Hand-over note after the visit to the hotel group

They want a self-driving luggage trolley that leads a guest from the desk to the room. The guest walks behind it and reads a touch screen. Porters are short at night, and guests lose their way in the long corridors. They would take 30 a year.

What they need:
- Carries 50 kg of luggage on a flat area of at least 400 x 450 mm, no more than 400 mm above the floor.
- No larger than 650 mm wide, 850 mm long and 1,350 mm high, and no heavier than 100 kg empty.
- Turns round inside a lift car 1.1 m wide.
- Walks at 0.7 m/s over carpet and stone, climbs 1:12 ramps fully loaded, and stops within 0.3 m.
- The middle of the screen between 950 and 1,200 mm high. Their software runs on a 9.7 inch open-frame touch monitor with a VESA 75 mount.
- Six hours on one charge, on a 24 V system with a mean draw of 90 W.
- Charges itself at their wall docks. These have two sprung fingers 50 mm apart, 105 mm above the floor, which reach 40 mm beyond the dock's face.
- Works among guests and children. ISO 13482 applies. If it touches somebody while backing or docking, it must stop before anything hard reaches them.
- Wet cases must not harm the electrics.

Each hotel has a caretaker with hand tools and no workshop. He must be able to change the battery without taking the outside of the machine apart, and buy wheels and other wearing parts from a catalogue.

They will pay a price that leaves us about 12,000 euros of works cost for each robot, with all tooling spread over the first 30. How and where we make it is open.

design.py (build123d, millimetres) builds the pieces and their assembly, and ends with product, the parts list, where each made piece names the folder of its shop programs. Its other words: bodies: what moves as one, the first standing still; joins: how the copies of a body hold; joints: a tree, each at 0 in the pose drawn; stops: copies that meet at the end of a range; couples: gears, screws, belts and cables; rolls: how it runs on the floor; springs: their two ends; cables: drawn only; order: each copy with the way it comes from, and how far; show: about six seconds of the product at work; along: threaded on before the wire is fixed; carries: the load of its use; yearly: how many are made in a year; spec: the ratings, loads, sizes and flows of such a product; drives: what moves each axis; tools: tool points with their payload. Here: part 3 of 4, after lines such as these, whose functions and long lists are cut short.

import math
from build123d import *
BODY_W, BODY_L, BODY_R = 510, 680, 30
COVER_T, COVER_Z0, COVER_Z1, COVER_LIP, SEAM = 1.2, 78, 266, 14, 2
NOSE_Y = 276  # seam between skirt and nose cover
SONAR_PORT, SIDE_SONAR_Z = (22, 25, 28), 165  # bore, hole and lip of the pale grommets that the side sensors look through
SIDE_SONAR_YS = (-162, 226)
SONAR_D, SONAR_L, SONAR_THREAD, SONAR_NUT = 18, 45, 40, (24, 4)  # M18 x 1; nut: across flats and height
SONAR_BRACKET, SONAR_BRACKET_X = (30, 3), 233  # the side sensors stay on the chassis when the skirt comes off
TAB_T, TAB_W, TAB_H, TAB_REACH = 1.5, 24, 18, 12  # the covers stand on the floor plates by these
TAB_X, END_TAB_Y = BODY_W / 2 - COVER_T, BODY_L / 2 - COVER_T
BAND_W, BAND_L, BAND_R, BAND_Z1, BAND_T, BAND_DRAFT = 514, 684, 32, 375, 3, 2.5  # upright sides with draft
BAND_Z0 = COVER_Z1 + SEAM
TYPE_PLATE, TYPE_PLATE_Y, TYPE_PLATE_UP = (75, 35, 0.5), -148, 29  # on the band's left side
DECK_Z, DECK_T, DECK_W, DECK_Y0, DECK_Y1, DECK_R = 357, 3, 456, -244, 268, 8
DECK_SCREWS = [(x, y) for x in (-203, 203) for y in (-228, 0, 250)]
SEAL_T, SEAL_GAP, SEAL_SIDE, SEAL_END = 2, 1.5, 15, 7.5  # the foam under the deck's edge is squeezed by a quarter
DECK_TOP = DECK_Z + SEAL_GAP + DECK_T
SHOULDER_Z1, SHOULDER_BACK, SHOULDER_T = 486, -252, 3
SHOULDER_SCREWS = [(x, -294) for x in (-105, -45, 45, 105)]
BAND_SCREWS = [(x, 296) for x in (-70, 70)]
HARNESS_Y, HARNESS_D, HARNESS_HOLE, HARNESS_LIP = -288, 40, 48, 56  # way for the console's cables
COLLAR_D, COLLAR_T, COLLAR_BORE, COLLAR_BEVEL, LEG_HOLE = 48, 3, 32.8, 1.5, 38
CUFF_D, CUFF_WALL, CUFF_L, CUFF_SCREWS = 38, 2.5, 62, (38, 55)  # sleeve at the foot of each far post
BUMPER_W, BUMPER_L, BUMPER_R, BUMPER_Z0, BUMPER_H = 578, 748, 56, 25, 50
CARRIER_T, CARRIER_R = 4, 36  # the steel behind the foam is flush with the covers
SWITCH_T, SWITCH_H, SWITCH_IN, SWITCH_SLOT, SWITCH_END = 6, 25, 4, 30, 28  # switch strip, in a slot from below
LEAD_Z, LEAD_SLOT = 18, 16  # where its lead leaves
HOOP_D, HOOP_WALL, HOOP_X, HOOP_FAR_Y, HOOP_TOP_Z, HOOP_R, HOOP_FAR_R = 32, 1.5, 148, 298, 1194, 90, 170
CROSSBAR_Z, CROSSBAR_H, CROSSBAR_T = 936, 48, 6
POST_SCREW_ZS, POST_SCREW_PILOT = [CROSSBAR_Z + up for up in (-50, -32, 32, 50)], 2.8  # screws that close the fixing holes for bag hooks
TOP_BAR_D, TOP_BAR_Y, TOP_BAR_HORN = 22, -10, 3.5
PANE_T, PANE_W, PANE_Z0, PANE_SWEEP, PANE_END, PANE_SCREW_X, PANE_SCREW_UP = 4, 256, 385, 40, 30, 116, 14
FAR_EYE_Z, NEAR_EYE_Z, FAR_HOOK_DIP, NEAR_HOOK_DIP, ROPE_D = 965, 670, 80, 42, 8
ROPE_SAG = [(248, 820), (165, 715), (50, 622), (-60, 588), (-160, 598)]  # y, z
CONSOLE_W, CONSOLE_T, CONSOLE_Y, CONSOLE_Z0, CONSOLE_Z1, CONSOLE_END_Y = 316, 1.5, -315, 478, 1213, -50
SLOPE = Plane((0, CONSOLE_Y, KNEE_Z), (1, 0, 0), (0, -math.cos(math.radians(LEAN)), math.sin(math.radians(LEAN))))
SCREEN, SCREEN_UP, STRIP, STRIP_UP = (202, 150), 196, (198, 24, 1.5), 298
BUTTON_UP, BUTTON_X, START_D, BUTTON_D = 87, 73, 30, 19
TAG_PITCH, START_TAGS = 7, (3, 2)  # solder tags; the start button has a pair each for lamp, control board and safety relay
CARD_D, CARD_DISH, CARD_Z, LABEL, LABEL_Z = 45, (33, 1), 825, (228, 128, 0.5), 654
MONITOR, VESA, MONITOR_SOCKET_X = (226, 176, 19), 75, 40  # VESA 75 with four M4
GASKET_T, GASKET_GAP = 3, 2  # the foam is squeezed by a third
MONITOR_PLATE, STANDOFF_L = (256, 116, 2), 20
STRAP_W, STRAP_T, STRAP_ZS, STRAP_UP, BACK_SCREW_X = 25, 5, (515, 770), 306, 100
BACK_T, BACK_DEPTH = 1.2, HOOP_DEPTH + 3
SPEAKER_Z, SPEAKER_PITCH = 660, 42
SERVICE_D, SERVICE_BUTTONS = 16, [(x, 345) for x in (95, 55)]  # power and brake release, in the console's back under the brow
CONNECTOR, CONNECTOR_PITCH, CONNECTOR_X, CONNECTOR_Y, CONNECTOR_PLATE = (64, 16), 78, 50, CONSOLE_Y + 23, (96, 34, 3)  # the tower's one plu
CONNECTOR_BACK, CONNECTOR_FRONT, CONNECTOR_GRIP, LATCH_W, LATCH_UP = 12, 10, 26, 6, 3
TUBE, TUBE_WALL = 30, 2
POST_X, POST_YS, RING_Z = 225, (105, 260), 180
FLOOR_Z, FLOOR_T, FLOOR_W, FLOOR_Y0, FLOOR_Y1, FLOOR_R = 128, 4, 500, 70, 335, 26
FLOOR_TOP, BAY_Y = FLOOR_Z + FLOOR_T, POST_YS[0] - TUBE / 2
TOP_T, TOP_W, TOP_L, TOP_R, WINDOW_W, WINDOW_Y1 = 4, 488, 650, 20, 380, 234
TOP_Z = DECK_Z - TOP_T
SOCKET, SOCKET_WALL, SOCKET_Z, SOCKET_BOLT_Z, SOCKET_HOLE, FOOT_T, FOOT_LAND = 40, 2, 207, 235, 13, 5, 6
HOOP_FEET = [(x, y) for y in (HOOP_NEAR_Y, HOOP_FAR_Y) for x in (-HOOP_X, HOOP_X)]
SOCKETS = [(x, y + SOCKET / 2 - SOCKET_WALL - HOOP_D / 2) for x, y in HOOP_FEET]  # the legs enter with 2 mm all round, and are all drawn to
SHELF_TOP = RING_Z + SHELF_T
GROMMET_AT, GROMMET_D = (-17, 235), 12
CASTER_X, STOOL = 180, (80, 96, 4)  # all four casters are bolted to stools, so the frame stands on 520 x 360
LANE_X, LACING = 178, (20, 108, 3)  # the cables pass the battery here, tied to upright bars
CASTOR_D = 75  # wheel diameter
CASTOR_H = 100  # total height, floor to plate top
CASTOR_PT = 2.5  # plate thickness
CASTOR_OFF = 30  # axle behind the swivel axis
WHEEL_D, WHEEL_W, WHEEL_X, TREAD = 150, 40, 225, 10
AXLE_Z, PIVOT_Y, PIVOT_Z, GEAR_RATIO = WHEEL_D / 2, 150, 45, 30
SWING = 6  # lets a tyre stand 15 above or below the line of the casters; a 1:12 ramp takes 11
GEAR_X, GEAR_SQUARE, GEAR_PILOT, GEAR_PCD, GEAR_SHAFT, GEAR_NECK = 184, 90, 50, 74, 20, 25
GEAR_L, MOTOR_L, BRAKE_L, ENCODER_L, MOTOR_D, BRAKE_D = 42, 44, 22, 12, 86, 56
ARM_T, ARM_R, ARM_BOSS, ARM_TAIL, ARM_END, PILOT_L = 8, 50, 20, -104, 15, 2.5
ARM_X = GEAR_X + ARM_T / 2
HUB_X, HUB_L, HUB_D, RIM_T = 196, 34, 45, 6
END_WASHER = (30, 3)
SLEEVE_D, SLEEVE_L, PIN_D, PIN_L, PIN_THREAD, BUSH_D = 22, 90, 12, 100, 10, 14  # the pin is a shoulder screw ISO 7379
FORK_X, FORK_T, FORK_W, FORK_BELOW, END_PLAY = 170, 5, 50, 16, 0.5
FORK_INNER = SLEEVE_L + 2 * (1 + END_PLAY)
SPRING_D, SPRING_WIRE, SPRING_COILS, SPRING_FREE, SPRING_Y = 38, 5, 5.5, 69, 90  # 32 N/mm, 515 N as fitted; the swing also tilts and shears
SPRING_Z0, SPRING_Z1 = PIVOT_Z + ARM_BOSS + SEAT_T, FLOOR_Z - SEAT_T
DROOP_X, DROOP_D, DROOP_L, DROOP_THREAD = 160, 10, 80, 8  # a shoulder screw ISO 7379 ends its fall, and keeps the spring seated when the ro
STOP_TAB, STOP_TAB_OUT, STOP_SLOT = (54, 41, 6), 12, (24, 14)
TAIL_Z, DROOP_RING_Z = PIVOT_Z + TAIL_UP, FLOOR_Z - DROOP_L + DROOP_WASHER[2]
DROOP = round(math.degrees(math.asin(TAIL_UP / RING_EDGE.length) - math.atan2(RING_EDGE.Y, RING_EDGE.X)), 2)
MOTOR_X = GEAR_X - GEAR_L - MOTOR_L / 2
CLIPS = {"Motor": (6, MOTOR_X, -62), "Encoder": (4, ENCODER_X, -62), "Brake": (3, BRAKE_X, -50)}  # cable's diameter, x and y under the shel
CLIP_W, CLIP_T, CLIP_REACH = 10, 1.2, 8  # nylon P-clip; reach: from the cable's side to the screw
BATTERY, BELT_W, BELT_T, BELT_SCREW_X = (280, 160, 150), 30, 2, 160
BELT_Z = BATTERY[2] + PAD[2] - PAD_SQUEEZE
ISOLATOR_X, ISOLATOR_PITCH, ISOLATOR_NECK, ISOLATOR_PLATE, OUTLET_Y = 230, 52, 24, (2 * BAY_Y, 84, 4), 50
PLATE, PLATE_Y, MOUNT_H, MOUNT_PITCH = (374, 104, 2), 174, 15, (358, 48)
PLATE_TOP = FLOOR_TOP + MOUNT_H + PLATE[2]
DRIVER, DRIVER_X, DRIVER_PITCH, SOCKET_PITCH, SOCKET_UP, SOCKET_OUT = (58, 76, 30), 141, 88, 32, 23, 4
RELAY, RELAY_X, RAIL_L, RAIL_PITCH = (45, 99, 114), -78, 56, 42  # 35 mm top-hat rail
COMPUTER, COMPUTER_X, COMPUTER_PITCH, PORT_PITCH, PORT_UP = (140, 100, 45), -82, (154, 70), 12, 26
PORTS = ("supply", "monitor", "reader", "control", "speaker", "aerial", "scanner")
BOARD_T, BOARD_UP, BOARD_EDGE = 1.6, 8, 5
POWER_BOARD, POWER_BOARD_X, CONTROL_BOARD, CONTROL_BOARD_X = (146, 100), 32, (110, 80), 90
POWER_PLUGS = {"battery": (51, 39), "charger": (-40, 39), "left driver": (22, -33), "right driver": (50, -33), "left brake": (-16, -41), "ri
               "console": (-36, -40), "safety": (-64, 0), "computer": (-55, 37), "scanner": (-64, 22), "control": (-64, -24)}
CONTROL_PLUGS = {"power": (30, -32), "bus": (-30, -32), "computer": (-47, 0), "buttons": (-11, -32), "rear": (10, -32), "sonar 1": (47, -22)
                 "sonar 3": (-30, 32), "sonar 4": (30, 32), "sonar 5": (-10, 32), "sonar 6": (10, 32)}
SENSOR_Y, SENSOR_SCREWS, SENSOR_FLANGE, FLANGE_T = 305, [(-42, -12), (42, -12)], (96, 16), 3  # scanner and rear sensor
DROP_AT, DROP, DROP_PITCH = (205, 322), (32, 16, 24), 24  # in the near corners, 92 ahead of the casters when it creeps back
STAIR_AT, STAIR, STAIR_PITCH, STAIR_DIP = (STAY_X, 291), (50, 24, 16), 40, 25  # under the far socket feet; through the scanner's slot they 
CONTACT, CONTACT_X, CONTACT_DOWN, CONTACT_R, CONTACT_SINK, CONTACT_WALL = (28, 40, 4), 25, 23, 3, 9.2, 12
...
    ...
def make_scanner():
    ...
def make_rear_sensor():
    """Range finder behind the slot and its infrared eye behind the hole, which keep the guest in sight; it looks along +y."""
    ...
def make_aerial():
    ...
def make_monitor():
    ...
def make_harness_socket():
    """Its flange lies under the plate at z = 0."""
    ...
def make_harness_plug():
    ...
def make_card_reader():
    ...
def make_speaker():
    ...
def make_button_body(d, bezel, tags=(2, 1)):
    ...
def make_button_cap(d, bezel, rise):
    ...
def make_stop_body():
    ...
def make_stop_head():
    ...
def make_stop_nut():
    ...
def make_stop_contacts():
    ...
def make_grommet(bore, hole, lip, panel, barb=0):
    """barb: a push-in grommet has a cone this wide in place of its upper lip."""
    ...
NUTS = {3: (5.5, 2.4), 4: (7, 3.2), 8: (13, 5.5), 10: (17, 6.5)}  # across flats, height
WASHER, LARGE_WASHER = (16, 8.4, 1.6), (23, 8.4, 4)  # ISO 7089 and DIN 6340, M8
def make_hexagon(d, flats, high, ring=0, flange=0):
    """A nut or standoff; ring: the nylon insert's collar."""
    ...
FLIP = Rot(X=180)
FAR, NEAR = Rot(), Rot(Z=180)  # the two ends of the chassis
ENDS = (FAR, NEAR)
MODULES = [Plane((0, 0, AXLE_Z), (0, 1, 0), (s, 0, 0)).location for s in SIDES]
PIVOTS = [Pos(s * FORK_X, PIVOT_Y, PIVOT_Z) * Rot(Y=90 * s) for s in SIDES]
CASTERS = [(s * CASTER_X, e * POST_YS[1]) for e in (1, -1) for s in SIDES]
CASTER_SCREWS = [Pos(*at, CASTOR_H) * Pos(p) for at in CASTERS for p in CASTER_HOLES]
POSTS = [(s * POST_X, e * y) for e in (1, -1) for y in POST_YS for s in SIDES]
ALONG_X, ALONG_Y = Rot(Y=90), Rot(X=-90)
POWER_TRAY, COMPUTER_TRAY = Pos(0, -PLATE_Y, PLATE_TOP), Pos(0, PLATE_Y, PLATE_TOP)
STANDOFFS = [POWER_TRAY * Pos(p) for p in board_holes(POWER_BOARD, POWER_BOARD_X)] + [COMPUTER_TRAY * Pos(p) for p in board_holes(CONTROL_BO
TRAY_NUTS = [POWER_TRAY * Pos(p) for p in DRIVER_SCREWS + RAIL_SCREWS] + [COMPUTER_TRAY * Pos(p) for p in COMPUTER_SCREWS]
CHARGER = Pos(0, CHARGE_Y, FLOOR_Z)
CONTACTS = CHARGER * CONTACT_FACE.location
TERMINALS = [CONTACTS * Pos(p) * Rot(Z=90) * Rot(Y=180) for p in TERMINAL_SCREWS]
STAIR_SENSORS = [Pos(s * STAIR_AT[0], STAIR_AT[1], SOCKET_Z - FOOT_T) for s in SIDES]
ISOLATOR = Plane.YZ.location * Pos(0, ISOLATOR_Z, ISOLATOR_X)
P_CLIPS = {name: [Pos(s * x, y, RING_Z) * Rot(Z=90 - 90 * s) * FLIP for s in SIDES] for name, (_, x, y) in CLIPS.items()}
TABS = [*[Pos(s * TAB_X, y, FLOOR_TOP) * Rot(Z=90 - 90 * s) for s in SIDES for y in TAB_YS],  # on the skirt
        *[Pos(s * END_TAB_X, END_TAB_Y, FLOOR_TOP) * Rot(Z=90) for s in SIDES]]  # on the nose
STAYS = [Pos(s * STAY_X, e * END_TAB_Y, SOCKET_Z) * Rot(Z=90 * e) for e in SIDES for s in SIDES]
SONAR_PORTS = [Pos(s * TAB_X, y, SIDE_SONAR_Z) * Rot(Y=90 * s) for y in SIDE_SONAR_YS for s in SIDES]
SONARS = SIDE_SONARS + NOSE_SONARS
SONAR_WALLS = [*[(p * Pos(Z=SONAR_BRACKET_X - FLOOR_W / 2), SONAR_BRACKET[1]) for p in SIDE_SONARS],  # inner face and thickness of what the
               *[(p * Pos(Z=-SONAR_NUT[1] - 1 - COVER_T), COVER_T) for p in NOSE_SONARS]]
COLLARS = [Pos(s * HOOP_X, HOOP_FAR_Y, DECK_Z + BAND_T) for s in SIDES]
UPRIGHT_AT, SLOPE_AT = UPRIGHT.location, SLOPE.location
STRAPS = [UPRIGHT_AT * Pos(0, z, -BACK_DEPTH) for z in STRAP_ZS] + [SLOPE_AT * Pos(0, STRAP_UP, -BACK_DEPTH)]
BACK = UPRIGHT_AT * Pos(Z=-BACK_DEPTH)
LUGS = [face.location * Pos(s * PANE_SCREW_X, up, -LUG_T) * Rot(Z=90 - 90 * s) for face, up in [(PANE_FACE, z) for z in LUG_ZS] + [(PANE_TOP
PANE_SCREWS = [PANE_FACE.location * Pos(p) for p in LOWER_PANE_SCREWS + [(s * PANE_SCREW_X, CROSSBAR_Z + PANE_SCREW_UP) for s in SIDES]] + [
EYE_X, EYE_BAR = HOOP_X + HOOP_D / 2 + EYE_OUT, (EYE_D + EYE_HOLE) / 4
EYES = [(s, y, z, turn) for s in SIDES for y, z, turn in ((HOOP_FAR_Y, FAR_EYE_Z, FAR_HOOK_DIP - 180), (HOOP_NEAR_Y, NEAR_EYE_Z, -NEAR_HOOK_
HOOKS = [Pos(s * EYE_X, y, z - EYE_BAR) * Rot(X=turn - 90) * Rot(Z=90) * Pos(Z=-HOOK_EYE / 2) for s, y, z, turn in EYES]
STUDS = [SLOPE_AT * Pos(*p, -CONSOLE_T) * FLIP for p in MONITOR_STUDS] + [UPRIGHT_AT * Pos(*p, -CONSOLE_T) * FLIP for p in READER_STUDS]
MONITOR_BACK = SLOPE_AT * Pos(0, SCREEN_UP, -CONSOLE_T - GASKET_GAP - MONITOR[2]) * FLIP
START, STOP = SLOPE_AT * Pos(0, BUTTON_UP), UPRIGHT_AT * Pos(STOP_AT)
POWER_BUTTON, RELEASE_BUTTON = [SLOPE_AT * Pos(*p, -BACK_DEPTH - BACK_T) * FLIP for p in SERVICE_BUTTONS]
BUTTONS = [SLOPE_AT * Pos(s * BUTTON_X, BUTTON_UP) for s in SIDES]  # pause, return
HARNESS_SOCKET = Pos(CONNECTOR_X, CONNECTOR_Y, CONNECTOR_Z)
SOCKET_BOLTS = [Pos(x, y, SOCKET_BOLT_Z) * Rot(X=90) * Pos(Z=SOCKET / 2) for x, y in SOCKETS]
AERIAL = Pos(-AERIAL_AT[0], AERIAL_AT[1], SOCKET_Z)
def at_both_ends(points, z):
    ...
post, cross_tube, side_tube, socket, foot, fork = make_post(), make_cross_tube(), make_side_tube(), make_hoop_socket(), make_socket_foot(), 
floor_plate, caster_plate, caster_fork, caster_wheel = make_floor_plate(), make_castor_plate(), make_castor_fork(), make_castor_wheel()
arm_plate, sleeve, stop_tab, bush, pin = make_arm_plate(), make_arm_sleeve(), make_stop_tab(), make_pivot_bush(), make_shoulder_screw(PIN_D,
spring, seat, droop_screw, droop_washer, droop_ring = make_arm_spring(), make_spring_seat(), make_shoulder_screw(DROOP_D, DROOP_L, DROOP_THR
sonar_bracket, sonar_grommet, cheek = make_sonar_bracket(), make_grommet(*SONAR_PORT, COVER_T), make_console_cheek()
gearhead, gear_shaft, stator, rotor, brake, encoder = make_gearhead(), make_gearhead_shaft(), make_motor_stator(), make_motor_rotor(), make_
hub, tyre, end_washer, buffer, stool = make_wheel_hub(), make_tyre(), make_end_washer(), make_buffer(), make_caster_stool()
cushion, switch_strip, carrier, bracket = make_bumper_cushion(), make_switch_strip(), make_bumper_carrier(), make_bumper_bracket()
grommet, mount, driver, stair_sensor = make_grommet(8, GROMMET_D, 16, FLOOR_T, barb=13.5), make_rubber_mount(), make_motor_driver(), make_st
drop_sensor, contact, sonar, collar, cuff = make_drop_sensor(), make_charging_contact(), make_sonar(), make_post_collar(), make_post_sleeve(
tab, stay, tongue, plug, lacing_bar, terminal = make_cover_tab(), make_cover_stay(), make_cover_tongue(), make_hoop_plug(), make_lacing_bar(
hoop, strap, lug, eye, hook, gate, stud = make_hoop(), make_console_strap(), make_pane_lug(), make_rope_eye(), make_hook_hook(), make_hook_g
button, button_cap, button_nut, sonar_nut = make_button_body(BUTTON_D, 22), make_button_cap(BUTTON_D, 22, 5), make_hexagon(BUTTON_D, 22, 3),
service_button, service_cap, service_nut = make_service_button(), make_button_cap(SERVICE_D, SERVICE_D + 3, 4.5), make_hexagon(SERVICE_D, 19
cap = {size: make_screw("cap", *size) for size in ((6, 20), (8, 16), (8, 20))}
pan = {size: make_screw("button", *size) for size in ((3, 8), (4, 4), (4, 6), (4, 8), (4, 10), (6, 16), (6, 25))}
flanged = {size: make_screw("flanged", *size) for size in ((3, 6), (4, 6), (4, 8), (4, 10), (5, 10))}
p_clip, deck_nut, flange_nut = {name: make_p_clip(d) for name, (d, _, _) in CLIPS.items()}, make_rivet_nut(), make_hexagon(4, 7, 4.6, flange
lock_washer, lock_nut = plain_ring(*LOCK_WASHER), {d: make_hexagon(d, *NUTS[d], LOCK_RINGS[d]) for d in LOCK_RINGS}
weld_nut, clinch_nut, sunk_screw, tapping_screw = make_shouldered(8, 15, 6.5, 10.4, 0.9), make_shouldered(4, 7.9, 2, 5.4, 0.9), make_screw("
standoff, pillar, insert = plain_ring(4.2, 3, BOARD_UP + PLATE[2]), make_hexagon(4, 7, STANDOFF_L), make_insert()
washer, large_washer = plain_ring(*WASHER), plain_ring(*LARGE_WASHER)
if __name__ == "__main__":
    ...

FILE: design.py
    assembly = Compound(children=[
        Pos(Z=TOP_Z) * make_top_plate(),  # Top plate-1
        *[end * Pos(Z=FLOOR_Z) * floor_plate for end in ENDS],  # Floor plate
        *[Pos(*p, FLOOR_TOP) * post for p in POSTS],  # Post
        *[Pos(TUBE / 2 - POST_X, e * y, z + TUBE / 2) * ALONG_X * cross_tube for e in (1, -1) for y, z in ((POST_YS[0], RING_Z), (POST_YS[0], FLOOR_TOP), (POST_YS[1], FLOOR_TOP))],  # Cross tube
        Pos(-POST_X, -BAY_Y, RING_Z + TUBE / 2) * ALONG_Y * side_tube,  # Side tube-1
        *[Pos(*p, SOCKET_Z) * socket for p in SOCKETS],  # Hoop socket
        *[Pos(Z=SOCKET_Z - FOOT_T / 2) * turn * foot for turn in (NEAR, FLIP, Rot(Y=180), FAR)],  # Socket foot
        Pos(Z=RING_Z) * make_battery_shelf(),  # Battery shelf-1
        *[Plane.YZ.offset(s * (LANE_X + 5)) * Pos(e * POST_YS[0], RING_Z + TUBE) * lacing_bar for e in (1, -1) for s in SIDES],  # Lacing bar
        ISOLATOR * make_isolator_plate(),  # Isolator plate-1
        ISOLATOR * Pos(Z=ISOLATOR_PLATE[2]) * make_isolator_guard(),  # Isolator guard-1
        *[Pos(*p, DECK_Z) * deck_nut for p in DECK_SCREWS],  # Deck nut
        *[Pos(s * FORK_X, PIVOT_Y, PIVOT_Z) * Rot(Z=90 - 90 * s) * fork for s in SIDES],  # Pivot fork
        *[Pos(s * ARM_X, SPRING_Y, SPRING_Z1) * FLIP * seat for s in SIDES],  # Upper spring seat
        *[Plane.YZ * Pos(y, SIDE_SONAR_Z, s * (SONAR_BRACKET_X + SONAR_BRACKET[1] / 2)) * sonar_bracket for y in SIDE_SONAR_YS for s in SIDES],  # Sonar bracket
        *[Pos(*p, CASTOR_H) * stool for p in CASTERS],  # Caster stool
        *[p * Pos(Z=STOOL[2]) * weld_nut for p in CASTER_SCREWS],  # Weld nut
        *[Pos(*p, CASTOR_H) * caster_plate for p in CASTERS],  # Caster plate
        *[Pos(*p, CASTOR_H) * Rot(Z=90) * caster_fork for p in CASTERS],  # Caster fork
        *[Pos(*p, CASTOR_H) * Rot(Z=90) * caster_wheel for p in CASTERS],  # Caster wheel
        *[p * FLIP * Pos(Z=CASTOR_PT) * washer for p in CASTER_SCREWS],  # Caster washer
        *[p * FLIP * Pos(Z=CASTOR_PT + WASHER[2]) * cap[8, 16] for p in CASTER_SCREWS],  # Caster screw

        *[Plane.YZ * Pos(0, AXLE_Z, s * ARM_X - ARM_T / 2) * arm_plate for s in SIDES],  # Arm plate
        *[p * Pos(Z=-SLEEVE_L / 2) * sleeve for p in PIVOTS],  # Arm sleeve
        *[Pos(s * ARM_X, SPRING_Y, SPRING_Z0) * seat for s in SIDES],  # Lower spring seat
        *[Pos(s * ARM_X, ARM_TAIL, TAIL_Z + STOP_TAB[2] / 2) * Rot(Y=90 - 90 * s) * stop_tab for s in SIDES],  # Stop tab
        *[p * turn * Pos(Z=SLEEVE_L / 2) * bush for p in PIVOTS for turn in (FLIP, FAR)],  # Pivot bush
        *[p * Pos(Z=-FORK_INNER / 2) * pin for p in PIVOTS],  # Pivot screw
        *[p * FLIP * Pos(Z=FORK_INNER / 2 + FORK_T) * lock_nut[10] for p in PIVOTS],  # Pivot nut
        *[Pos(s * ARM_X, SPRING_Y, SPRING_Z0) * spring for s in SIDES],  # Arm spring
        *[Pos(*p, FLOOR_Z) * buffer for p in BUFFERS],  # Arm buffer
        *[Pos(*p, FLOOR_Z) * FLIP * droop_screw for p in DROOP_SCREWS],  # Droop screw
        *[Pos(*p, FLOOR_Z - DROOP_L) * droop_washer for p in DROOP_SCREWS],  # Droop washer
        *[Pos(*p, DROOP_RING_Z) * droop_ring for p in DROOP_SCREWS],  # Droop ring
        *[Pos(*p, FLOOR_TOP) * lock_nut[8] for p in DROOP_SCREWS],  # Droop nut
        *[m * Pos(Z=GEAR_X) * gearhead for m in MODULES],  # Gearhead
        *[m * Pos(Z=GEAR_X) * gear_shaft for m in MODULES],  # Gearhead shaft
        *[m * Pos(Z=GEAR_X - GEAR_L) * stator for m in MODULES],  # Motor stator
        *[m * Pos(Z=GEAR_X - GEAR_L) * rotor for m in MODULES],  # Motor rotor
        *[m * Pos(Z=GEAR_X - GEAR_L - MOTOR_L) * brake for m in MODULES],  # Motor brake
        *[m * Pos(Z=GEAR_X - GEAR_L - MOTOR_L - BRAKE_L) * encoder for m in MODULES],  # Motor encoder
        *[m * p * Pos(Z=GEAR_X + ARM_T) * cap[6, 20] for m in MODULES for p in GEAR_BOLTS],  # Gearhead screw
        *[m * hub for m in MODULES],  # Wheel hub
        *[m * tyre for m in MODULES],  # Tyre
        *[m * Pos(Z=HUB_X + HUB_L) * end_washer for m in MODULES],  # End washer
        *[m * Pos(Z=HUB_X + HUB_L + END_WASHER[1]) * pan[6, 16] for m in MODULES],  # Wheel screw with thread lock
        *[p * p_clip["Motor"] for p in P_CLIPS["Motor"]],  # Motor cable clip
        *[p * p_clip["Encoder"] for p in P_CLIPS["Encoder"]],  # Encoder cable clip
        *[p * p_clip["Brake"] for p in P_CLIPS["Brake"]],  # Brake cable clip
        *[Pos(*p, RING_Z - 2 * CLIP_T) * FLIP * flanged[3, 6] for p in CLIP_SCREWS],  # Clip screw

        *[end * Pos(Z=BUMPER_Z0) * cushion for end in ENDS],  # Bumper cushion
        *[end * Pos(Z=BUMPER_Z0 + SWITCH_SLOT - SWITCH_H) * switch_strip for end in ENDS],  # Bumper switch
        *[end * Pos(Z=BUMPER_Z0) * carrier for end in ENDS],  # Bumper carrier
        *[end * Pos(Z=FLOOR_Z) * p * bracket for end in ENDS for p in BRACKETS],  # Bumper bracket
        *[p * flanged[5, 10] for p in at_both_ends(BRACKET_SCREWS, FLOOR_TOP)],  # Bracket screw
        *[p * grommet for p in at_both_ends([GROMMET_AT], FLOOR_Z) + [end * Pos(0, BODY_L / 2 - CARRIER_T, BUMPER_Z0 + LEAD_Z) * ALONG_Y for end in ENDS]],  # Grommet
        Pos(0, HARNESS_Y, TOP_Z) * make_grommet(HARNESS_D, HARNESS_HOLE, HARNESS_LIP, TOP_T),  # Harness grommet-1

        Pos(Z=SHELF_TOP) * make_battery(),  # Battery-1
        Pos(Z=SHELF_TOP) * make_battery_strap(),  # Battery strap-1
        Pos(Z=SHELF_TOP + BELT_Z) * make_battery_pad(),  # Battery pad-1
        *[Pos(s * BELT_SCREW_X, 0, SHELF_TOP + BELT_T) * flanged[4, 6] for s in SIDES],  # Strap screw
        ISOLATOR * make_isolator(),  # Isolator-1
        ISOLATOR * make_isolator_knob(),  # Isolator knob-1
        *[ISOLATOR * Pos(*p, ISOLATOR_PLATE[2]) * pan[4, 10] for p in ISOLATOR_SCREWS],  # Isolator screw
        *[p * mount for p in at_both_ends(MOUNTS, FLOOR_TOP)],  # Tray mount
        *[p * pan[4, 6] for p in at_both_ends(MOUNTS, PLATE_TOP)],  # Tray screw
        POWER_TRAY * make_power_tray(),  # Power tray-1
        COMPUTER_TRAY * make_computer_tray(),  # Computer tray-1
        *[p * Pos(Z=-PLATE[2]) * FLIP * clinch_nut for p in TRAY_NUTS],  # Clinch nut
        *[p * Pos(Z=-PLATE[2]) * standoff for p in STANDOFFS],  # Board standoff
        *[POWER_TRAY * Pos(s * DRIVER_X, 0) * driver for s in SIDES],  # Motor driver
        POWER_TRAY * Pos(RELAY_X, 0) * make_din_rail(),  # DIN rail-1
        POWER_TRAY * Pos(RELAY_X, 0) * make_safety_relay(),  # Safety relay-1
        COMPUTER_TRAY * Pos(COMPUTER_X, 0) * make_computer(),  # Computer-1
        *[p * Pos(Z=t) * pan[4, 6] for p, t in zip(TRAY_NUTS, [2] * 4 + [1] * 2 + [2] * 4)],  # Unit screw with thread lock
        POWER_TRAY * Pos(POWER_BOARD_X, 0, BOARD_UP) * make_power_board(),  # Power board-1
        COMPUTER_TRAY * Pos(CONTROL_BOARD_X, 0, BOARD_UP) * make_control_board(),  # Control board-1
        *[p * Pos(Z=BOARD_UP + BOARD_T) * pan[3, 8] for p in STANDOFFS],  # Board screw
        Pos(0, SENSOR_Y, FLOOR_TOP) * make_scanner(),  # Laser scanner-1
        NEAR * Pos(0, SENSOR_Y, FLOOR_TOP) * make_rear_sensor(),  # Rear sensor-1
        *[p * pan[4, 8] for p in at_both_ends(FLANGE_SCREWS, FLOOR_TOP + FLANGE_T)],  # Sensor screw
        *[p * stair_sensor for p in STAIR_SENSORS],  # Stair sensor
        *[p * Pos(s * STAIR_PITCH / 2, 0, FOOT_T) * pan[4, 10] for p in STAIR_SENSORS for s in SIDES],  # Stair sensor screw
        *[NEAR * Pos(*p, FLOOR_TOP) * drop_sensor for p in DROP_SENSORS],  # Drop sensor
        *[NEAR * Pos(*p, FLOOR_Z) * FLIP * pan[3, 8] for p in DROP_SCREWS],  # Drop sensor screw
        CHARGER * make_charging_block(),  # Charging block-1
        *[CONTACTS * Pos(0, s * CONTACT_X, CONTACT[2]) * contact for s in SIDES],  # Charging contact
        *[CONTACTS * Pos(*p, CONTACT[2] - 0.1) * sunk_screw for p in CONTACT_SCREWS],  # Contact screw
        *[CONTACTS * Pos(*p, CONTACT[2] - 0.1) * sunk_screw for p in TERMINAL_SCREWS],  # Terminal screw
        *[p * terminal for p in TERMINALS],  # Ring terminal

        *[p * Pos(Z=RING_T) * lock_washer for p in TERMINALS],  # Terminal washer
        *[p * Pos(Z=RING_T + LOCK_WASHER[2]) * lock_nut[4] for p in TERMINALS],  # Terminal nut
        *[p * insert for p in [Pos(*q, FLOOR_Z) for q in BLOCK_SCREWS] + [CONTACTS * Pos(q) for q in CONTACT_SCREWS]],  # Block insert
        *[Pos(*p, FLOOR_TOP) * pan[4, 10] for p in BLOCK_SCREWS],  # Block screw
        AERIAL * make_aerial(),  # Aerial-1
        AERIAL * Pos(Z=-FOOT_T) * FLIP * make_hexagon(6, 10, 3),  # Aerial nut-1

        Pos() * make_skirt(),  # Skirt-1
        Pos() * make_nose_cover(),  # Nose cover-1
        *[p * tab for p in TABS],  # Cover tab
        *[p * stay for p in STAYS],  # Cover stay
        *[Plane.YZ * Pos(NOSE_Y, (COVER_Z0 + COVER_Z1) / 2, s * (TAB_X - COVER_T / 2)) * tongue for s in SIDES],  # Cover tongue
        *[Pos(*p, SOCKET_Z + TAB_T) * flanged[4, 8] for p in STAY_SCREWS],  # Cover screw
        *[p * sonar for p in SONARS],  # Ultrasonic sensor
        *[p * Pos(Z=z) * Rot(Z=30) * sonar_nut for p, t in SONAR_WALLS for z in (t, -SONAR_NUT[1])],  # Ultrasonic sensor nut
        *[p * sonar_grommet for p in SONAR_PORTS],  # Sonar grommet
        Pos() * make_band(),  # Band-1
        Pos(-BAND_W / 2, TYPE_PLATE_Y, BAND_Z0) * Rot(Y=BAND_DRAFT - 90) * Pos(X=TYPE_PLATE_UP) * Rot(Z=90) * make_type_plate(),  # Type plate-1
        *[Pos(*p, DECK_Z + BAND_T) * flanged[4, 8] for p in BAND_SCREWS],  # Band screw
        Pos() * make_left_shoulder(),  # Left shoulder-1
        Pos() * make_right_shoulder(),  # Right shoulder-1
        *[Pos(*p, DECK_Z + BAND_T + SHOULDER_T) * flanged[4, 10] for p in SHOULDER_SCREWS],  # Shoulder screw with thread lock
        *[p * collar for p in COLLARS],  # Post collar
        *[p * Pos(Z=COLLAR_T) * cuff for p in COLLARS],  # Post sleeve
        *[p * Pos(0, -HOOP_D / 2 - 4, COLLAR_T + z) * Rot(X=90) * pan[4, 4] for p in COLLARS for z in CUFF_SCREWS],  # Sleeve screw
        Pos(Z=DECK_Z + SEAL_GAP) * make_deck(),  # Deck-1
        Pos(Z=DECK_Z + SEAL_GAP - SEAL_T) * make_deck_seal(),  # Deck seal-1
        *[Pos(*p, DECK_TOP) * pan[6, 25] for p in DECK_SCREWS],  # Deck screw
        Pos(Z=DECK_TOP) * make_mat(),  # Mat-1

        *[Pos(s * HOOP_X, 0) * hoop for s in SIDES],  # Hoop
        *[Pos(*p, SOCKET_Z) * plug for p in HOOP_FEET],  # Hoop plug
        *[p * large_washer for p in SOCKET_BOLTS],  # Hoop washer
        *[p * Pos(Z=LARGE_WASHER[2]) * cap[8, 20] for p in SOCKET_BOLTS],  # Hoop bolt
        *[Pos(s * HOOP_X, HOOP_FAR_Y - HOOP_D / 2, z) * Rot(X=90) * tapping_screw for s in SIDES for z in POST_SCREW_ZS],  # Post screw
        PANE_FACE * Pos(0, CROSSBAR_Z, -CROSSBAR_T) * make_crossbar(),  # Crossbar-1
        Pos(0, TOP_BAR_Y, HOOP_TOP_Z) * ALONG_Y * make_top_bar(),  # Top bar-1
        *[p * strap for p in STRAPS],  # Console strap
        *[p * lug for p in LUGS],  # Pane lug
        *[Pos(s * EYE_X, y, z) * Rot(Z=90 - 90 * s) * ALONG_Y * eye for s, y, z, _ in EYES],  # Rope eye
        *[p * hook for p in HOOKS],  # Snap hook
        *[p * gate for p in HOOKS],  # Snap hook gate
        PANE_FACE * make_lower_pane(),  # Lower pane-1
        Pos() * make_upper_pane(),  # Upper pane-1
        *[p * Pos(Z=PANE_T) * flanged[4, 8] for p in PANE_SCREWS],  # Pane screw
        Pos() * make_console_skin(),  # Console skin-1
        *[Plane.YZ.offset(x) * cheek for x in (-CONSOLE_W / 2, CONSOLE_W / 2 - CONSOLE_T)],  # Console cheek
        HARNESS_SOCKET * make_connector_plate(),  # Connector plate-1
        HARNESS_SOCKET * make_harness_socket(),  # Harness socket-1
        *[HARNESS_SOCKET * Pos(s * CONNECTOR_PITCH / 2, 0, -FLANGE_T) * FLIP * pan[3, 8] for s in SIDES],  # Connector screw
        HARNESS_SOCKET * Pos(Z=-CONNECTOR_FRONT) * make_harness_plug(),  # Harness plug-1
        *[p * stud for p in STUDS],  # Weld stud
        SLOPE_AT * Pos(0, STRIP_UP) * make_pale_strip(),  # Pale strip-1
        UPRIGHT_AT * Pos(0, LABEL_Z) * make_label(),  # Label-1
        SLOPE_AT * Pos(0, SCREEN_UP, -CONSOLE_T - GASKET_T) * make_screen_gasket(),  # Screen gasket-1
        SLOPE_AT * Pos(0, SCREEN_UP, -CONSOLE_T - GASKET_GAP) * make_monitor(),  # Touch monitor-1
        MONITOR_BACK * make_monitor_plate(),  # Monitor plate-1
        *[p * Pos(Z=1) * pillar for p in STUDS[:4]],  # Monitor pillar
        *[p * pan[4, 8] for p in [MONITOR_BACK * Pos(*q, MONITOR_PLATE[2]) for q in grid((VESA, VESA))] + [q * Pos(Z=1 + STANDOFF_L + MONITOR_PLATE[2]) for q in STUDS[:4]]],  # Monitor screw
        UPRIGHT_AT * Pos(0, CARD_Z, -CONSOLE_T) * FLIP * make_card_reader(),  # Card reader-1
        *[p * Pos(Z=3) * flange_nut for p in STUDS[4:]],  # Reader nut
        START * make_button_body(START_D, 40, START_TAGS),  # Start button-1
        START * make_button_cap(START_D, 40, 5),  # Start button lamp-1
        START * Pos(Z=-CONSOLE_T - 3) * make_hexagon(START_D, 34, 3),  # Start button nut-1
        STOP * make_stop_body(),  # Emergency stop button-1
        STOP * make_stop_head(),  # Emergency stop head-1
        STOP * Pos(Z=STOP_PANEL - CONSOLE_T) * make_stop_nut(),  # Emergency stop nut-1
        STOP * make_stop_contacts(),  # Emergency stop contacts-1
        *[p * button for p in BUTTONS],  # Button
        *[p * button_cap for p in BUTTONS],  # Button cap
        *[p * Pos(Z=-CONSOLE_T - 3) * button_nut for p in BUTTONS],  # Button nut
        POWER_BUTTON * service_button,  # Power button-1
        POWER_BUTTON * service_cap,  # Power button cap-1
        POWER_BUTTON * Pos(Z=-BACK_T) * FLIP * service_nut,  # Power button nut-1
        RELEASE_BUTTON * service_button,  # Release button-1
        RELEASE_BUTTON * service_cap,  # Release button cap-1
        RELEASE_BUTTON * Pos(Z=-BACK_T) * FLIP * service_nut,  # Release button nut-1
        Pos() * make_console_back(),  # Console back-1
        *[p * Pos(s * BACK_SCREW_X, 0, -BACK_T) * FLIP * pan[4, 6] for p in STRAPS for s in SIDES],  # Back screw
        BACK * Pos(0, SPEAKER_Z) * make_speaker(),  # Speaker-1
        *[BACK * Pos(*p, -BACK_T) * FLIP * pan[3, 8] for p in grid((SPEAKER_PITCH,) * 2, (0, SPEAKER_Z))],  # Speaker screw
        *[BACK * Pos(*p, 2) * lock_nut[3] for p in grid((SPEAKER_PITCH,) * 2, (0, SPEAKER_Z))],  # Speaker nut
    ])


# ---------------------------------------------------------------- product

def some(name, *numbers):
    return [f"{name}-{n}" for n in numbers]


def every(name, count, first=1):
    return some(name, *range(first, first + count))


def made(finish, material, *names):
    return {n: {"folder": n.lower().replace(" ", "_"), "material": material, "finish": finish} for n in names}


def standard(size, *names, finish="zinc steel"):
    return {n: {"bought": size, "finish": finish} for n in names}


def unit(sold_as, finish, material, grams, *threads):
    return {"bought": sold_as, "finish": finish, "material": material, "grams": grams, **({"threads": list(threads)} if threads else {})}


def thread(d, pitch, z0, z1, at=(0, 0), male=False):
    return {"male": male, "d": d, "pitch": pitch, "from": [*at, z0], "to": [*at, z1]}


def flanged_screws(d, length, *names, finish="zinc steel"):
    sold_as = f"flanged button head screw ISO 7380-2 M{d} x {length}, with nylon locking patch"
    return {n: unit(sold_as, finish, "steel", round(0.005 * d * d * (length + 6), 1), thread(d, {3: 0.5, 4: 0.7, 5: 0.8}[d], 0, -length, male=True)) for n in names}


BLACK, WHITE, GREY = "#141518 paint", "#f4f2ee paint", "#3c3f44 paint"
GEAR_MOTOR = "brushless gear motor 24 V 100 W 3000 rpm, 90 mm planetary gearbox 30:1 for 1500 N radial load, spring brake 0.5 N m, 1000 line encoder"
CASTER = "swivel castor, top plate 77 x 67, 75 x 25 polyurethane, 75 kg"
DRIVE_WHEEL = "drive wheel 150 x 40, cast polyurethane on aluminium, bore 20 H7 with keyway, 200 kg"
MAIN_SWITCH, SNAP_HOOK = "battery isolator switch 100 A with 30 A fuse", "snap hook DIN 5299 C 40 x 4, zinc steel, 45 kg"
PUSH_BUTTON, TOWER_CONNECTOR = "panel push button 19 mm, momentary, 5 A", "keyed connector pair, 50 poles, 5 A, panel socket and latching plug"
SHROUDED_BUTTON, LATCHING_BUTTON = "shrouded panel push button 16 mm, momentary, 5 A", "shrouded panel push button 16 mm, latching, 5 A"
START_BUTTON = "push button 30 mm, momentary, 2 NO, with LED lamp 5 V 0.1 W"
STOP_BUTTON = "emergency stop button 16 mm, 30 mm head, twist release, 2 NC"
ULTRASONIC, WHIP = "ultrasonic range sensor M18 x 45 with built-in driver and echo amplifier, analogue output, 5 V 0.1 W", "Wi-Fi aerial 2.4 and 5 GHz, bulkhead mount"

PIECES = {
    **made(GREY, "mild steel S235", "Top plate", "Floor plate", "Post", "Cross tube", "Side tube", "Hoop socket", "Socket foot", "Battery shelf", "Lacing bar", "Isolator plate", "Isolator guard", "Caster stool", "Sonar bracket"),
    **made(GREY, "structural steel S355", "Pivot fork", "Upper spring seat"),
    **made(BLACK, "structural steel S355", "Bumper carrier", "Bumper bracket"),
    **made("zinc steel", "structural steel S355", "Arm plate", "Arm sleeve", "Lower spring seat", "Stop tab"),
    **made("zinc steel", "spring steel", "Arm spring"),
    **made("zinc steel", "steel DC01", "Battery strap", "Monitor plate", "End washer"),
    **made("aluminium", "aluminium 6061-T6", "Post collar"),
    **made("aluminium", "aluminium 5052-H32", "Power tray", "Computer tray"),
    **made("#2a2927 rubber", "rubber EPDM", "Mat"),
    **made("black foam", "foam", "Screen gasket", "Deck seal", "Battery pad"),
    **made(BLACK, "foam", "Bumper cushion"),
    **made(BLACK, "ABS", "Band"),
    **made(BLACK, "PA12", "Left shoulder", "Right shoulder"),
    **made("dark grey plastic", "PA12", "Charging block"),
    **made("nickel", "copper", "Charging contact"),
    **made(WHITE, "steel DC01", "Skirt", "Nose cover", "Cover tab", "Cover stay", "Cover tongue"),
    **made(BLACK, "steel DC01", "Deck", "Console skin", "Console cheek", "Console back"),
    **made(BLACK, "mild steel S235", "Hoop", "Hoop plug", "Crossbar", "Top bar", "Console strap", "Pane lug", "Rope eye", "Connector plate", "Post sleeve"),
    **made("clear", "PET", "Lower pane", "Upper pane"),
    **made("white plastic", "acrylic", "Pale strip"),
    **made("#34323a plastic", "PET", "Label"),
    **made("#b9ab9c plastic", "PET", "Type plate"),
    **made("green", "FR4", "Power board", "Control board"),
    "Gearhead": unit(GEAR_MOTOR, "aluminium", "aluminium and steel", 1050, *[thread(6, 1, 0, -13, tuple(p.position)[:2]) for p in GEAR_BOLTS]),
    "Gearhead shaft": unit(GEAR_MOTOR, "steel", "steel", 500, thread(6, 1, SHAFT_END, SHAFT_END - 16)),
    "Motor stator": unit(GEAR_MOTOR, "black paint", "steel and copper", 950),
    "Motor rotor": unit(GEAR_MOTOR, "steel", "steel and magnets", 280),
    "Motor brake": unit(GEAR_MOTOR, "zinc steel", "steel and copper", 320),
    "Motor encoder": unit(GEAR_MOTOR, "black plastic", "PBT", 35),
    "Wheel hub": unit(DRIVE_WHEEL, "aluminium", "aluminium", 590),
    "Tyre": unit(DRIVE_WHEEL, "#55575a plastic", "polyurethane", 210),
    "Pivot bush": unit("flanged plain bush 12 x 14 x 12, flange 20, plastic", "dark grey plastic", "filled pa6 with solid lubricant", 1),
    "Pivot screw": unit("shoulder screw 12 x 100, M10, ISO 7379, 12.9", "blackened steel", "alloy steel 12.9", 111, thread(PIN_THREAD, 1.5, -3, -16, male=True)),
    "Pivot nut": unit("nylon-insert lock nut DIN 985 M10", "zinc steel", "steel", 11, thread(PIN_THREAD, 1.5, 0, NUTS[10][1])),
    "Droop screw": unit("shoulder screw 10 x 80, M8, ISO 7379, 12.9", "blackened steel", "alloy steel 12.9", 64, thread(DROOP_THREAD, 1.25, -2.8, -13, male=True)),
    "Droop nut": unit("nylon-insert lock nut DIN 985 M8", "zinc steel", "steel", 5, thread(DROOP_THREAD, 1.25, 0, NUTS[8][1])),
    "Droop ring": unit("rubber buffer ring 25 x 9.5 x 12, 70 Shore A", "black rubber", "rubber NBR", 6),
    "Droop washer": unit("large washer ISO 7093 M10, 10.5 x 30 x 2.5", "zinc steel", "steel", 12),
    "Arm buffer": unit("rubber stop buffer 25 x 10, stud M6 x 10", "black rubber", "steel and bonded elastomer", 12, thread(6, 1, 0, 10, male=True)),
    "Caster plate": unit(CASTER, "zinc steel", "zinc steel", 153),
    "Caster fork": unit(CASTER, "zinc steel", "zinc steel", 194),
    "Caster wheel": unit(CASTER, "grey plastic", "polyurethane on nylon", 87),
    "Bumper switch": unit("safety switch strip ISO 13856-3, 25 x 6, 1200 long, 24 V, with 8k2 end resistor", "black rubber", "rubber EPDM", 170),
    "Grommet": {**unit("rubber push-in grommet for a 12 mm hole, 12 x 8, 4 mm panel", "black rubber", "rubber", 1), "flexible": True},
    "Harness grommet": {**unit("rubber grommet for a 48 mm hole, 48 x 40, 4 mm panel", "black rubber", "rubber", 8), "flexible": True},
    "Sonar grommet": {**unit("rubber grommet for a 25 mm hole, 25 x 22, 1.2 mm panel, ivory", "#e6e1d2 plastic", "rubber", 1.5), "flexible": True},
    **{f"{name} cable clip": unit(f"nylon P-clip {d} mm, 10 wide, M4, black", "black plastic", "pa6", 0.6) for name, (d, _, _) in CLIPS.items()},
    "Ring terminal": unit("crimp ring terminal M4, 1.5 mm2, angled 90 degrees", "tin", "copper", 0.8),
    "Terminal washer": unit("spring washer DIN 127 B M4, 4.1 x 7.6 x 0.9", "zinc steel", "spring steel", 0.2),
    "Battery": unit("LiFePO4 battery pack 25.6 V 30 Ah with BMS, protection and thermistor", "#27476e plastic", "ABS and cells", 9000),
    "Isolator": unit(MAIN_SWITCH, "black plastic", "PA6", 112, *[thread(4, 0.7, 0, -7, p) for p in ISOLATOR_SCREWS]),
    "Isolator knob": unit(MAIN_SWITCH, "red plastic", "PA6", 8),
    "Tray mount": unit("rubber buffer mount 15 x 15 M4, stud 10 mm and tapped hole", "black", "steel and bonded elastomer", 8, thread(4, 0.7, 0, -10, male=True), thread(4, 0.7, MOUNT_H, MOUNT_H - 5)),
    "Motor driver": unit("brushless motor driver 24 V, 10 A, 20 A peak, CANopen, safe torque off, separate logic supply", "#30343a paint", "aluminium", 210),
    "DIN rail": unit("top-hat rail EN 60715 35 x 7.5, 56 long", "zinc steel", "steel", 18),
    "Safety relay": unit("configurable safety relay 24 V 3 W with speed and direction monitor, timed outputs, CAN and DIN rail clip", "yellow plastic", "PA6", 300),
    "Computer": unit("fanless computer 9 to 36 V 15 W with Wi-Fi and audio amplifier", "#4a4d52 paint", "aluminium", 900),
    "Laser scanner": unit("laser scanner 270 degrees 10 m, 12 V 3 W, Ethernet, with stop output", "black plastic", "PC", 150),
    "Rear sensor": unit("infrared range sensor 5 V 1 W, with stop output", "#08080a plastic", "PC", 110),
    "Stair sensor": unit("time-of-flight floor sensor, 45 degree fan, 24 V 0.5 W, with stop output", "black plastic", "PC", 25, *[thread(4, 0.7, 0, -7, (s * STAIR_PITCH / 2, 0)) for s in SIDES]),
    "Drop sensor": unit("infrared floor distance sensor 24 V 0.3 W, with stop output", "black plastic", "PC", 12, *[thread(3, 0.5, 0, 6, (s * DROP_PITCH / 2, 0)) for s in SIDES]),
    "Harness socket": unit(TOWER_CONNECTOR, "black plastic", "PBT", 25),
    "Harness plug": unit(TOWER_CONNECTOR, "black plastic", "PBT", 35),
    "Ultrasonic sensor": unit(ULTRASONIC, "#e6e1d2 plastic", "PBT", 22, thread(SONAR_D, 1, -EDGE, -SONAR_THREAD, male=True)),
    "Ultrasonic sensor nut": unit(ULTRASONIC, "black plastic", "PBT", 1.3, thread(SONAR_D, 1, 0, SONAR_NUT[1])),
    "Aerial": unit(WHIP, "black plastic", "ABS and brass", 15, thread(6, 0.75, 0, -12, male=True)),
    "Aerial nut": unit(WHIP, "brass", "brass", 1.5, thread(6, 0.75, 0, 3)),
    "Touch monitor": unit("open-frame LCD touch monitor 9.7 inch 12 V 8 W, VESA 75", "#667d9c plastic", "steel and glass", 1000, *[thread(4, 0.7, -MONITOR[2], 8 - MONITOR[2], p) for p in grid((VESA, VESA))]),
    "Card reader": unit("NFC card reader, USB 5 V 0.5 W", "#2c2d31 plastic", "ABS", 45),
    "Speaker": unit("speaker 52 mm with frame, 8 ohm 3 W", "black", "steel and ferrite", 60),
    "Start button": unit(START_BUTTON, "#bfeee2 plastic", "PC", 22, thread(START_D, 1.5, 0, -24, male=True)),
    "Start button lamp": unit(START_BUTTON, "#f0fffa plastic", "PC", 6),
    "Start button nut": unit(START_BUTTON, "black plastic", "PA6", 2, thread(START_D, 1.5, 0, 3)),
    "Emergency stop button": unit(STOP_BUTTON, "black plastic", "PA6", 5, thread(STOP_D, 1, -9.5, -0.5, male=True)),
    "Emergency stop head": unit(STOP_BUTTON, "red plastic", "PA6", 6),
    "Emergency stop nut": unit(STOP_BUTTON, "grey plastic", "PA6", 1.5, thread(STOP_D, 1, -5.9, -2)),
    "Emergency stop contacts": unit(STOP_BUTTON, "grey plastic", "PA6", 5),
    "Button": unit(PUSH_BUTTON, "#2c2d31 plastic", "PA6", 10, thread(BUTTON_D, 1, 0, -24, male=True)),
    "Button cap": unit(PUSH_BUTTON, "#4d4a42 plastic", "PC", 2),
    "Button nut": unit(PUSH_BUTTON, "zinc steel", "brass", 2, thread(BUTTON_D, 1, 0, 3)),
    "Power button": unit(LATCHING_BUTTON, "#2c2d31 plastic", "PA6", 8, thread(SERVICE_D, 1, 0, -24, male=True)),
    "Power button cap": unit(LATCHING_BUTTON, "#4d4a42 plastic", "PC", 1),
    "Power button nut": unit(LATCHING_BUTTON, "zinc steel", "brass", 2, thread(SERVICE_D, 1, 0, 2.5)),
    "Release button": unit(SHROUDED_BUTTON, "#2c2d31 plastic", "PA6", 8, thread(SERVICE_D, 1, 0, -24, male=True)),
    "Release button cap": unit(SHROUDED_BUTTON, "#4d4a42 plastic", "PC", 1),
    "Release button nut": unit(SHROUDED_BUTTON, "zinc steel", "brass", 2, thread(SERVICE_D, 1, 0, 2.5)),
    "Snap hook": unit(SNAP_HOOK, "zinc steel", "mild steel", 7),
    "Snap hook gate": unit(SNAP_HOOK, "zinc steel", "mild steel", 2),
    "Weld nut": unit("projection weld nut M8", "steel", "mild steel S235", 6, thread(8, 1.25, -0.9, 6.5)),
    "Deck nut": unit("blind rivet nut M6, flat head, sheet 3-5.5, steel", "zinc steel", "zinc steel", 4.7, thread(6, 1, -10, -16.5)),
    "Reader nut": unit("serrated flange nut M4, class 8, zinc plated", "zinc steel", "steel", 1.2, thread(4, 0.7, 0, 4.6)),
    "Weld stud": unit("weld stud M4 x 8, ISO 13918 PT, steel 4.8, copper plated", "copper plated steel", "mild steel S235", 0.7, thread(4, 0.7, 2, 8, male=True)),
    "Monitor pillar": unit("hexagon standoff M4 x 20, tapped through", "brass", "brass", 5, thread(4, 0.7, 0, STANDOFF_L)),
    "Hoop washer": unit("hardened heavy washer DIN 6340 M8, 8.4 x 23 x 4", "blackened steel", "steel", 11),
    **standard("ISO7089 M8", "Caster washer"),
    **standard("TAPPING 3.5x6.5", "Post screw", finish="blackened steel"),
    **standard("CLINCH M4", "Clinch nut"),
    **standard("STANDOFF M3x10", "Board standoff"),
    **standard("INSERT M4x8", "Block insert", finish="brass"),
    **standard("ISO10511 M3", "Speaker nut"),
    **standard("ISO10511 M4", "Terminal nut"),
    # Every screw that has no lock nut is bought with a dry nylon locking patch, as liquid thread lock would craze ABS and PET; the ISO names leave it out
    **standard("ISO4762 M6x20", "Gearhead screw"),
    **standard("ISO4762 M8x16", "Caster screw"),
    **standard("ISO4762 M8x20", "Hoop bolt"),
    **standard("ISO7380 M3x8", "Board screw", "Speaker screw", "Drop sensor screw", "Connector screw", finish="blackened steel"),
    **standard("ISO7380 M4x4", "Sleeve screw", finish="blackened steel"),
    **standard("ISO7380 M4x6", "Tray screw", "Unit screw with thread lock"),
    **standard("ISO7380 M4x6", "Back screw", finish="blackened steel"),
    **standard("ISO7380 M4x8", "Monitor screw", "Sensor screw"),
    **standard("ISO7380 M4x10", "Isolator screw", "Block screw", "Stair sensor screw"),
    **standard("ISO7380 M6x16", "Wheel screw with thread lock"),
    **standard("ISO7380 M6x25", "Deck screw"),
    **standard("ISO10642 M4x12", "Contact screw", "Terminal screw"),
    **flanged_screws(3, 6, "Clip screw"),
    **flanged_screws(4, 6, "Strap screw"),
    **flanged_screws(4, 8, "Pane screw", "Band screw", "Cover screw", finish="blackened steel"),
    **flanged_screws(4, 10, "Shoulder screw with thread lock"),
    **flanged_screws(5, 10, "Bracket screw"),
}

BODIES, JOINTS, JOINS, STOPS, SPRINGS, COUPLES, DRIVES = {"frame": ["Top plate-1"]}, [], [], [], [], [], []


def joint(name, kind, on, copies, at, axis, **more):
    BODIES[name] = copies
    JOINTS.append({"name": name, "type": kind, "on": on, "moves": name, "at": list(at), "axis": list(axis), **more})


def join(how, one, *others):
    JOINS.extend([one, other, how] for other in others)


def own(n, *names):
    return [f"{name}-{n}" for name in names]


def share(name, n, count):
    """The copies that belong to the n-th of several like assemblies."""
    return every(name, count, count * (n - 1) + 1)


MOTOR_CASE = ("Gearhead", "Motor stator", "Motor brake", "Motor encoder")
for n, side, s in ((1, "left", -1), (2, "right", 1)):
    arm, wheel, motor = f"{side} arm", f"{side} wheel", f"{side} rotor"
    joint(arm, "hinge", "frame", own(n, "Arm plate", "Arm sleeve", "Lower spring seat", "Stop tab", *MOTOR_CASE) + share("Pivot bush", n, 2) + share("Gearhead screw", n, 4),
          (s * FORK_X, PIVOT_Y, PIVOT_Z), (-1, 0, 0), range=[-DROOP, SWING])
    joint(wheel, "hinge", arm, own(n, "Gearhead shaft", "Wheel hub", "Tyre", "End washer", "Wheel screw with thread lock"), (s * WHEEL_X, 0, AXLE_Z), (-1, 0, 0))
    joint(motor, "hinge", arm, own(n, "Motor rotor"), (s * MOTOR_X, 0, AXLE_Z), (-1, 0, 0))
    COUPLES.append({"follows": motor, "drive": wheel, "ratio": GEAR_RATIO, "between": own(n, "Motor rotor", "Gearhead shaft"), "unit": True})
    # 0.32 N m x 30 x 0.85 at the wheel, twice that for starting; 100 rpm is 0.79 m/s
    DRIVES.append({"joint": wheel, "by": own(n, "Motor stator", "Motor rotor"), "rated": 8.1, "peak": 16, "speed": 600, "brake": True})
    STOPS += [{"joint": arm, "at": SWING, "between": own(n, "Stop tab", "Arm buffer")}, {"joint": arm, "at": -DROOP, "between": own(n, "Stop tab", "Droop ring")}]
    SPRINGS.append({"copy": f"Arm spring-{n}", "from": ["frame", [s * ARM_X, SPRING_Y, SPRING_Z1]], "to": [arm, [s * ARM_X, SPRING_Y, SPRING_Z0]]})
    join("weld", f"Arm plate-{n}", *own(n, "Arm sleeve", "Lower spring seat", "Stop tab"))
    join("press", f"Arm sleeve-{n}", *share("Pivot bush", n, 2))
    join("press", *own(n, "Droop screw", "Droop ring"))

for n, (x, y) in enumerate(CASTERS, 1):
    joint(f"caster {n} swivel", "hinge", "frame", own(n, "Caster fork"), (x, y, CASTOR_H), (0, 0, 1))
    joint(f"caster {n} wheel", "hinge", f"caster {n} swivel", own(n, "Caster wheel"), (x, y - CASTOR_OFF, CASTOR_D / 2), (-1, 0, 0))

for name, cap_copy, place, travel in [("start", "Start button lamp-1", START, 2), ("emergency stop", "Emergency stop head-1", STOP, STOP_TRAVEL), ("power", "Power button cap-1", POWER_BUTTON, 2),
                                      ("brake release", "Release button cap-1", RELEASE_BUTTON, 2), *zip(("pause", "return"), every("Button cap", 2), BUTTONS, (2, 2))]:
    joint(name, "slide", "frame", [cap_copy], place.position, -Plane(place).z_dir, range=[0, travel])
joint("isolator", "hinge", "frame", ["Isolator knob-1"], ISOLATOR.position, (1, 0, 0), range=[0, 90], holds_by=["Isolator knob-1", "Isolator-1"])

# Chassis and bumpers: MIG fillets; the nuts are projection welded
join("weld", "Top plate-1", *every("Post", 8), *every("Hoop socket", 4))
join("crimp", "Top plate-1", *every("Deck nut", 6))
join("weld", "Side tube-1", *some("Post", 1, 5))
join("weld", "Isolator plate-1", *some("Post", 2, 6), "Isolator guard-1")
for n in (1, 2):
    inner, outer = share("Post", n, 4)[:2], share("Post", n, 4)[2:]
    ring, floor_inner, floor_outer = share("Cross tube", n, 3)
    join("weld", f"Floor plate-{n}", *inner, *outer, floor_inner, floor_outer)
    for tube, posts in ((ring, inner), (floor_inner, inner), (floor_outer, outer)):
        join("weld", tube, *posts)
    join("weld", ring, "Battery shelf-1", *share("Lacing bar", n, 2))
    join("weld", "Floor plate-1", *own(n, "Pivot fork", "Upper spring seat"))
    join("weld", f"Floor plate-{n}", *share("Caster stool", n, 2), *share("Sonar bracket", 3 - n, 2))
    join("weld", f"Bumper carrier-{n}", *share("Bumper bracket", n, 4))
    join("glue", f"Bumper cushion-{n}", *own(n, "Bumper carrier", "Bumper switch"))
for n, corner in enumerate((7, 8, 3, 4), 1):
    join("weld", f"Socket foot-{n}", f"Hoop socket-{n}", f"Post-{corner}")
    join("weld", f"Caster stool-{n}", *share("Weld nut", n, 4))
# Tower: TIG; the studs are capacitor-discharge welded
CHEEKS = every("Console cheek", 2)
for n, cheek_copy in enumerate(CHEEKS, 1):
    join("weld", f"Hoop-{n}", "Crossbar-1", "Top bar-1", *every("Console strap", 3), *some("Pane lug", *range(n, 9, 2)), *share("Rope eye", n, 2),
         *some("Hoop plug", n, n + 2), cheek_copy)
    join("glue", f"Post collar-{n}", "Band-1")
join("weld", "Console skin-1", *CHEEKS, *every("Weld stud", 6))
join("weld", "Console strap-2", "Connector plate-1")
join("glue", "Console skin-1", "Pale strip-1", "Label-1", "Screen gasket-1")
for n in range(1, 5):
    join("linked", f"Snap hook-{n}", f"Rope eye-{n}")
# Covers: spot welds
join("weld", "Skirt-1", *every("Cover tab", 4), *every("Cover stay", 2), *every("Cover tongue", 2))
join("weld", "Nose cover-1", *every("Cover tab", 2, 5), *every("Cover stay", 2, 3))
join("glue", "Left shoulder-1", "Right shoulder-1")
join("glue", "Band-1", "Type plate-1")
join("glue", "Deck-1", "Mat-1", "Deck seal-1")
join("glue", "Battery pad-1", "Battery strap-1")
join("press", "Power tray-1", *every("Clinch nut", 6), *every("Board standoff", 4))
join("press", "Computer tray-1", *every("Clinch nut", 4, 7), *every("Board standoff", 4, 5))
join("press", "Charging block-1", *every("Block insert", 6))  # the knurled inserts are melted in
join("snap", "Safety relay-1", "DIN rail-1")
join("snap", "Harness grommet-1", "Top plate-1")
for copy in every("Sonar grommet", 4):
    join("snap", copy, "Skirt-1")
join("snap", "Harness plug-1", "Harness socket-1")
for n in (1, 2):
    join("snap", f"Grommet-{n}", f"Floor plate-{n}")
    join("snap", f"Grommet-{n + 2}", f"Bumper carrier-{n}")

# ---------------------------------------------------------------- cables
# Each ends in a keyed plug or on a terminal, and is tied to the lacing bars or to self-adhesive mounts; plugs and ties aren't drawn

def cable(d, finish, *corners, arm=None):
    """Runs from corner to corner and bends round each. arm: the body that carries its last bend and its end."""
    points = [Vector(c) for c in corners]
    ways = [(b - a).normalized() for a, b in zip(points, points[1:])]
    through = [(points[0], ways[0])]
    for corner, before, after in zip(points[1:], ways, ways[1:]):
        back = max(BEND * d * math.tan(math.radians(before.get_angle(after)) / 2), d)
        through += [(corner - before * back, before), (corner + after * back, after)]
    through.append((points[-1], ways[-1]))
    bodies = ["frame"] * (len(through) - 3) + [arm or "frame"] * 3
    return {"d": d, "finish": finish, "through": [[body, list(at), list(way)] for body, (at, way) in zip(bodies, through)]}


def rope(s, far_hook, near_hook):
    ends = [(hook * Pos(HOOK_EYE / 2 + HOOK_WIRE - HOOK_WIDE / 2, 0, HOOK_L - 2 * HOOK_WIRE)).position for hook in (far_hook, near_hook)]
    points = [ends[0], *[Vector(s * EYE_X, y, z) for y, z in ROPE_SAG], ends[1]]
    ways = [(b - a).normalized() for a, b in zip([points[0], *points], [*points[1:], points[-1]])]
    return {"d": ROPE_D, "finish": "#f3efe4 plastic", "through": [["frame", list(at), list(way)] for at, way in zip(points, ways)]}


def lifted(point, z):
    return (*tuple(point)[:2], z)


def over(start, z, *via):
    """Up from start, level at z through the places via, and down to the last of them."""
    return [start, *[lifted(p, z) for p in (start, *via)], via[-1]]


def lane(x, first=1):
    """The way past the battery, from the far bay if first is 1, from the near one if -1."""
    return [(x, first * LANE_Y), (x, -first * LANE_Y)]


def power_plug(name, dx=0):
    return (POWER_TRAY * Pos(POWER_BOARD_X + dx, 0, BOARD_UP + BOARD_T) * Pos(POWER_PLUGS[name])).position


def control_plug(name):
    return (COMPUTER_TRAY * Pos(CONTROL_BOARD_X, 0, BOARD_UP + BOARD_T) * Pos(CONTROL_PLUGS[name])).position


def port(name, out=20):
    """A socket of the computer, and the place in front of it where its cable turns."""
    at = (COMPUTER_TRAY * Pos(COMPUTER_X + COMPUTER[0] / 2 - 1, (PORTS.index(name) - len(PORTS) // 2) * PORT_PITCH, PORT_UP)).position
    return [at, at + (out, 0, 0)]


def driver_top(s, outer, dx=0):
    return (s * (DRIVER_X + outer * SOCKET_PITCH / 2) + dx, -PLATE_Y - DRIVER[1] / 4, PLATE_TOP + DRIVER[2] + SOCKET_OUT)


def relay_terminal(dx, end):
    return (RELAY_X + dx, end * (RELAY[1] / 2 - 9) - PLATE_Y, PLATE_TOP + RELAY[2] - 17.5)


def riser(start, z, via, seat):
    """Up from start, level at z, through the harness hole, and on up the console to its seat in the harness plug."""
    hole = Vector(0, HARNESS_Y) + Vector(HARNESS_D / 2 - 7, 0).rotate(Axis.Z, (180, 240, 120, 300, 60, 0)[seat])
    end = HARNESS_SOCKET.position + (10 * seat - 25, 0, -CONNECTOR_FRONT - CONNECTOR_GRIP)
    return [start, *[lifted(p, z) for p in (start, *via, hole)], lifted(hole, BAND_Z1 + 10), lifted(end, CONSOLE_Z0 + 10), end]

def console_lead(seat, z, *ends):
    """From its seat in the harness socket up to z, and on."""
    start = HARNESS_SOCKET.position + (7.5 * seat - 26, 0, CONNECTOR_BACK)
    return [start, lifted(start, z), *ends]


def up_the_slope(x, up, depth):
    """Round the knee, and straight for a plug's length to a socket that lies depth behind the console's face."""
    return [(x, CONNECTOR_Y, CARD_Z + 45), (x, *knee(CONNECTOR_Y - CONSOLE_Y)), *[SLOPE.from_local_coords((x, at, -depth)) for at in (up - 55, up)]]


def service_lead(seat, button):
    """Up behind the monitor to a button in the console's back."""
    end = SLOPE.to_local_coords((button * Pos(TAG_PITCH / 2, 1.5, -27)).position)
    depth = BACK_DEPTH - 9
    way = [(BUTTON_UP - 27, -depth), (STRAP_UP - 36, -depth), (STRAP_UP, end.Z), (end.Y, end.Z)]
    return cable(3.4, POWER, *console_lead(seat, CARD_Z, *up_the_slope(end.X, 0, 0)[:2], *[SLOPE.from_local_coords((end.X, *p)) for p in way]))


def button_leads(s, seat, z):
    """Pause or return: its own core from the harness socket to the outer tag, and ground from the start button to the inner one."""
    outer, inner = s * (BUTTON_X + TAG_PITCH / 2), s * (BUTTON_X - TAG_PITCH / 2)
    ground = [(0, TAG_PITCH / 2 + 1.5), (s * 14, 14), (inner, 14), (inner, 1.5)]
    return [cable(1.6, RED, *console_lead(seat, z, *up_the_slope(outer, BUTTON_UP - 1.5, 27))),
            cable(1.6, POWER, *[SLOPE.from_local_coords((x, BUTTON_UP + up, -27)) for x, up in ground])]
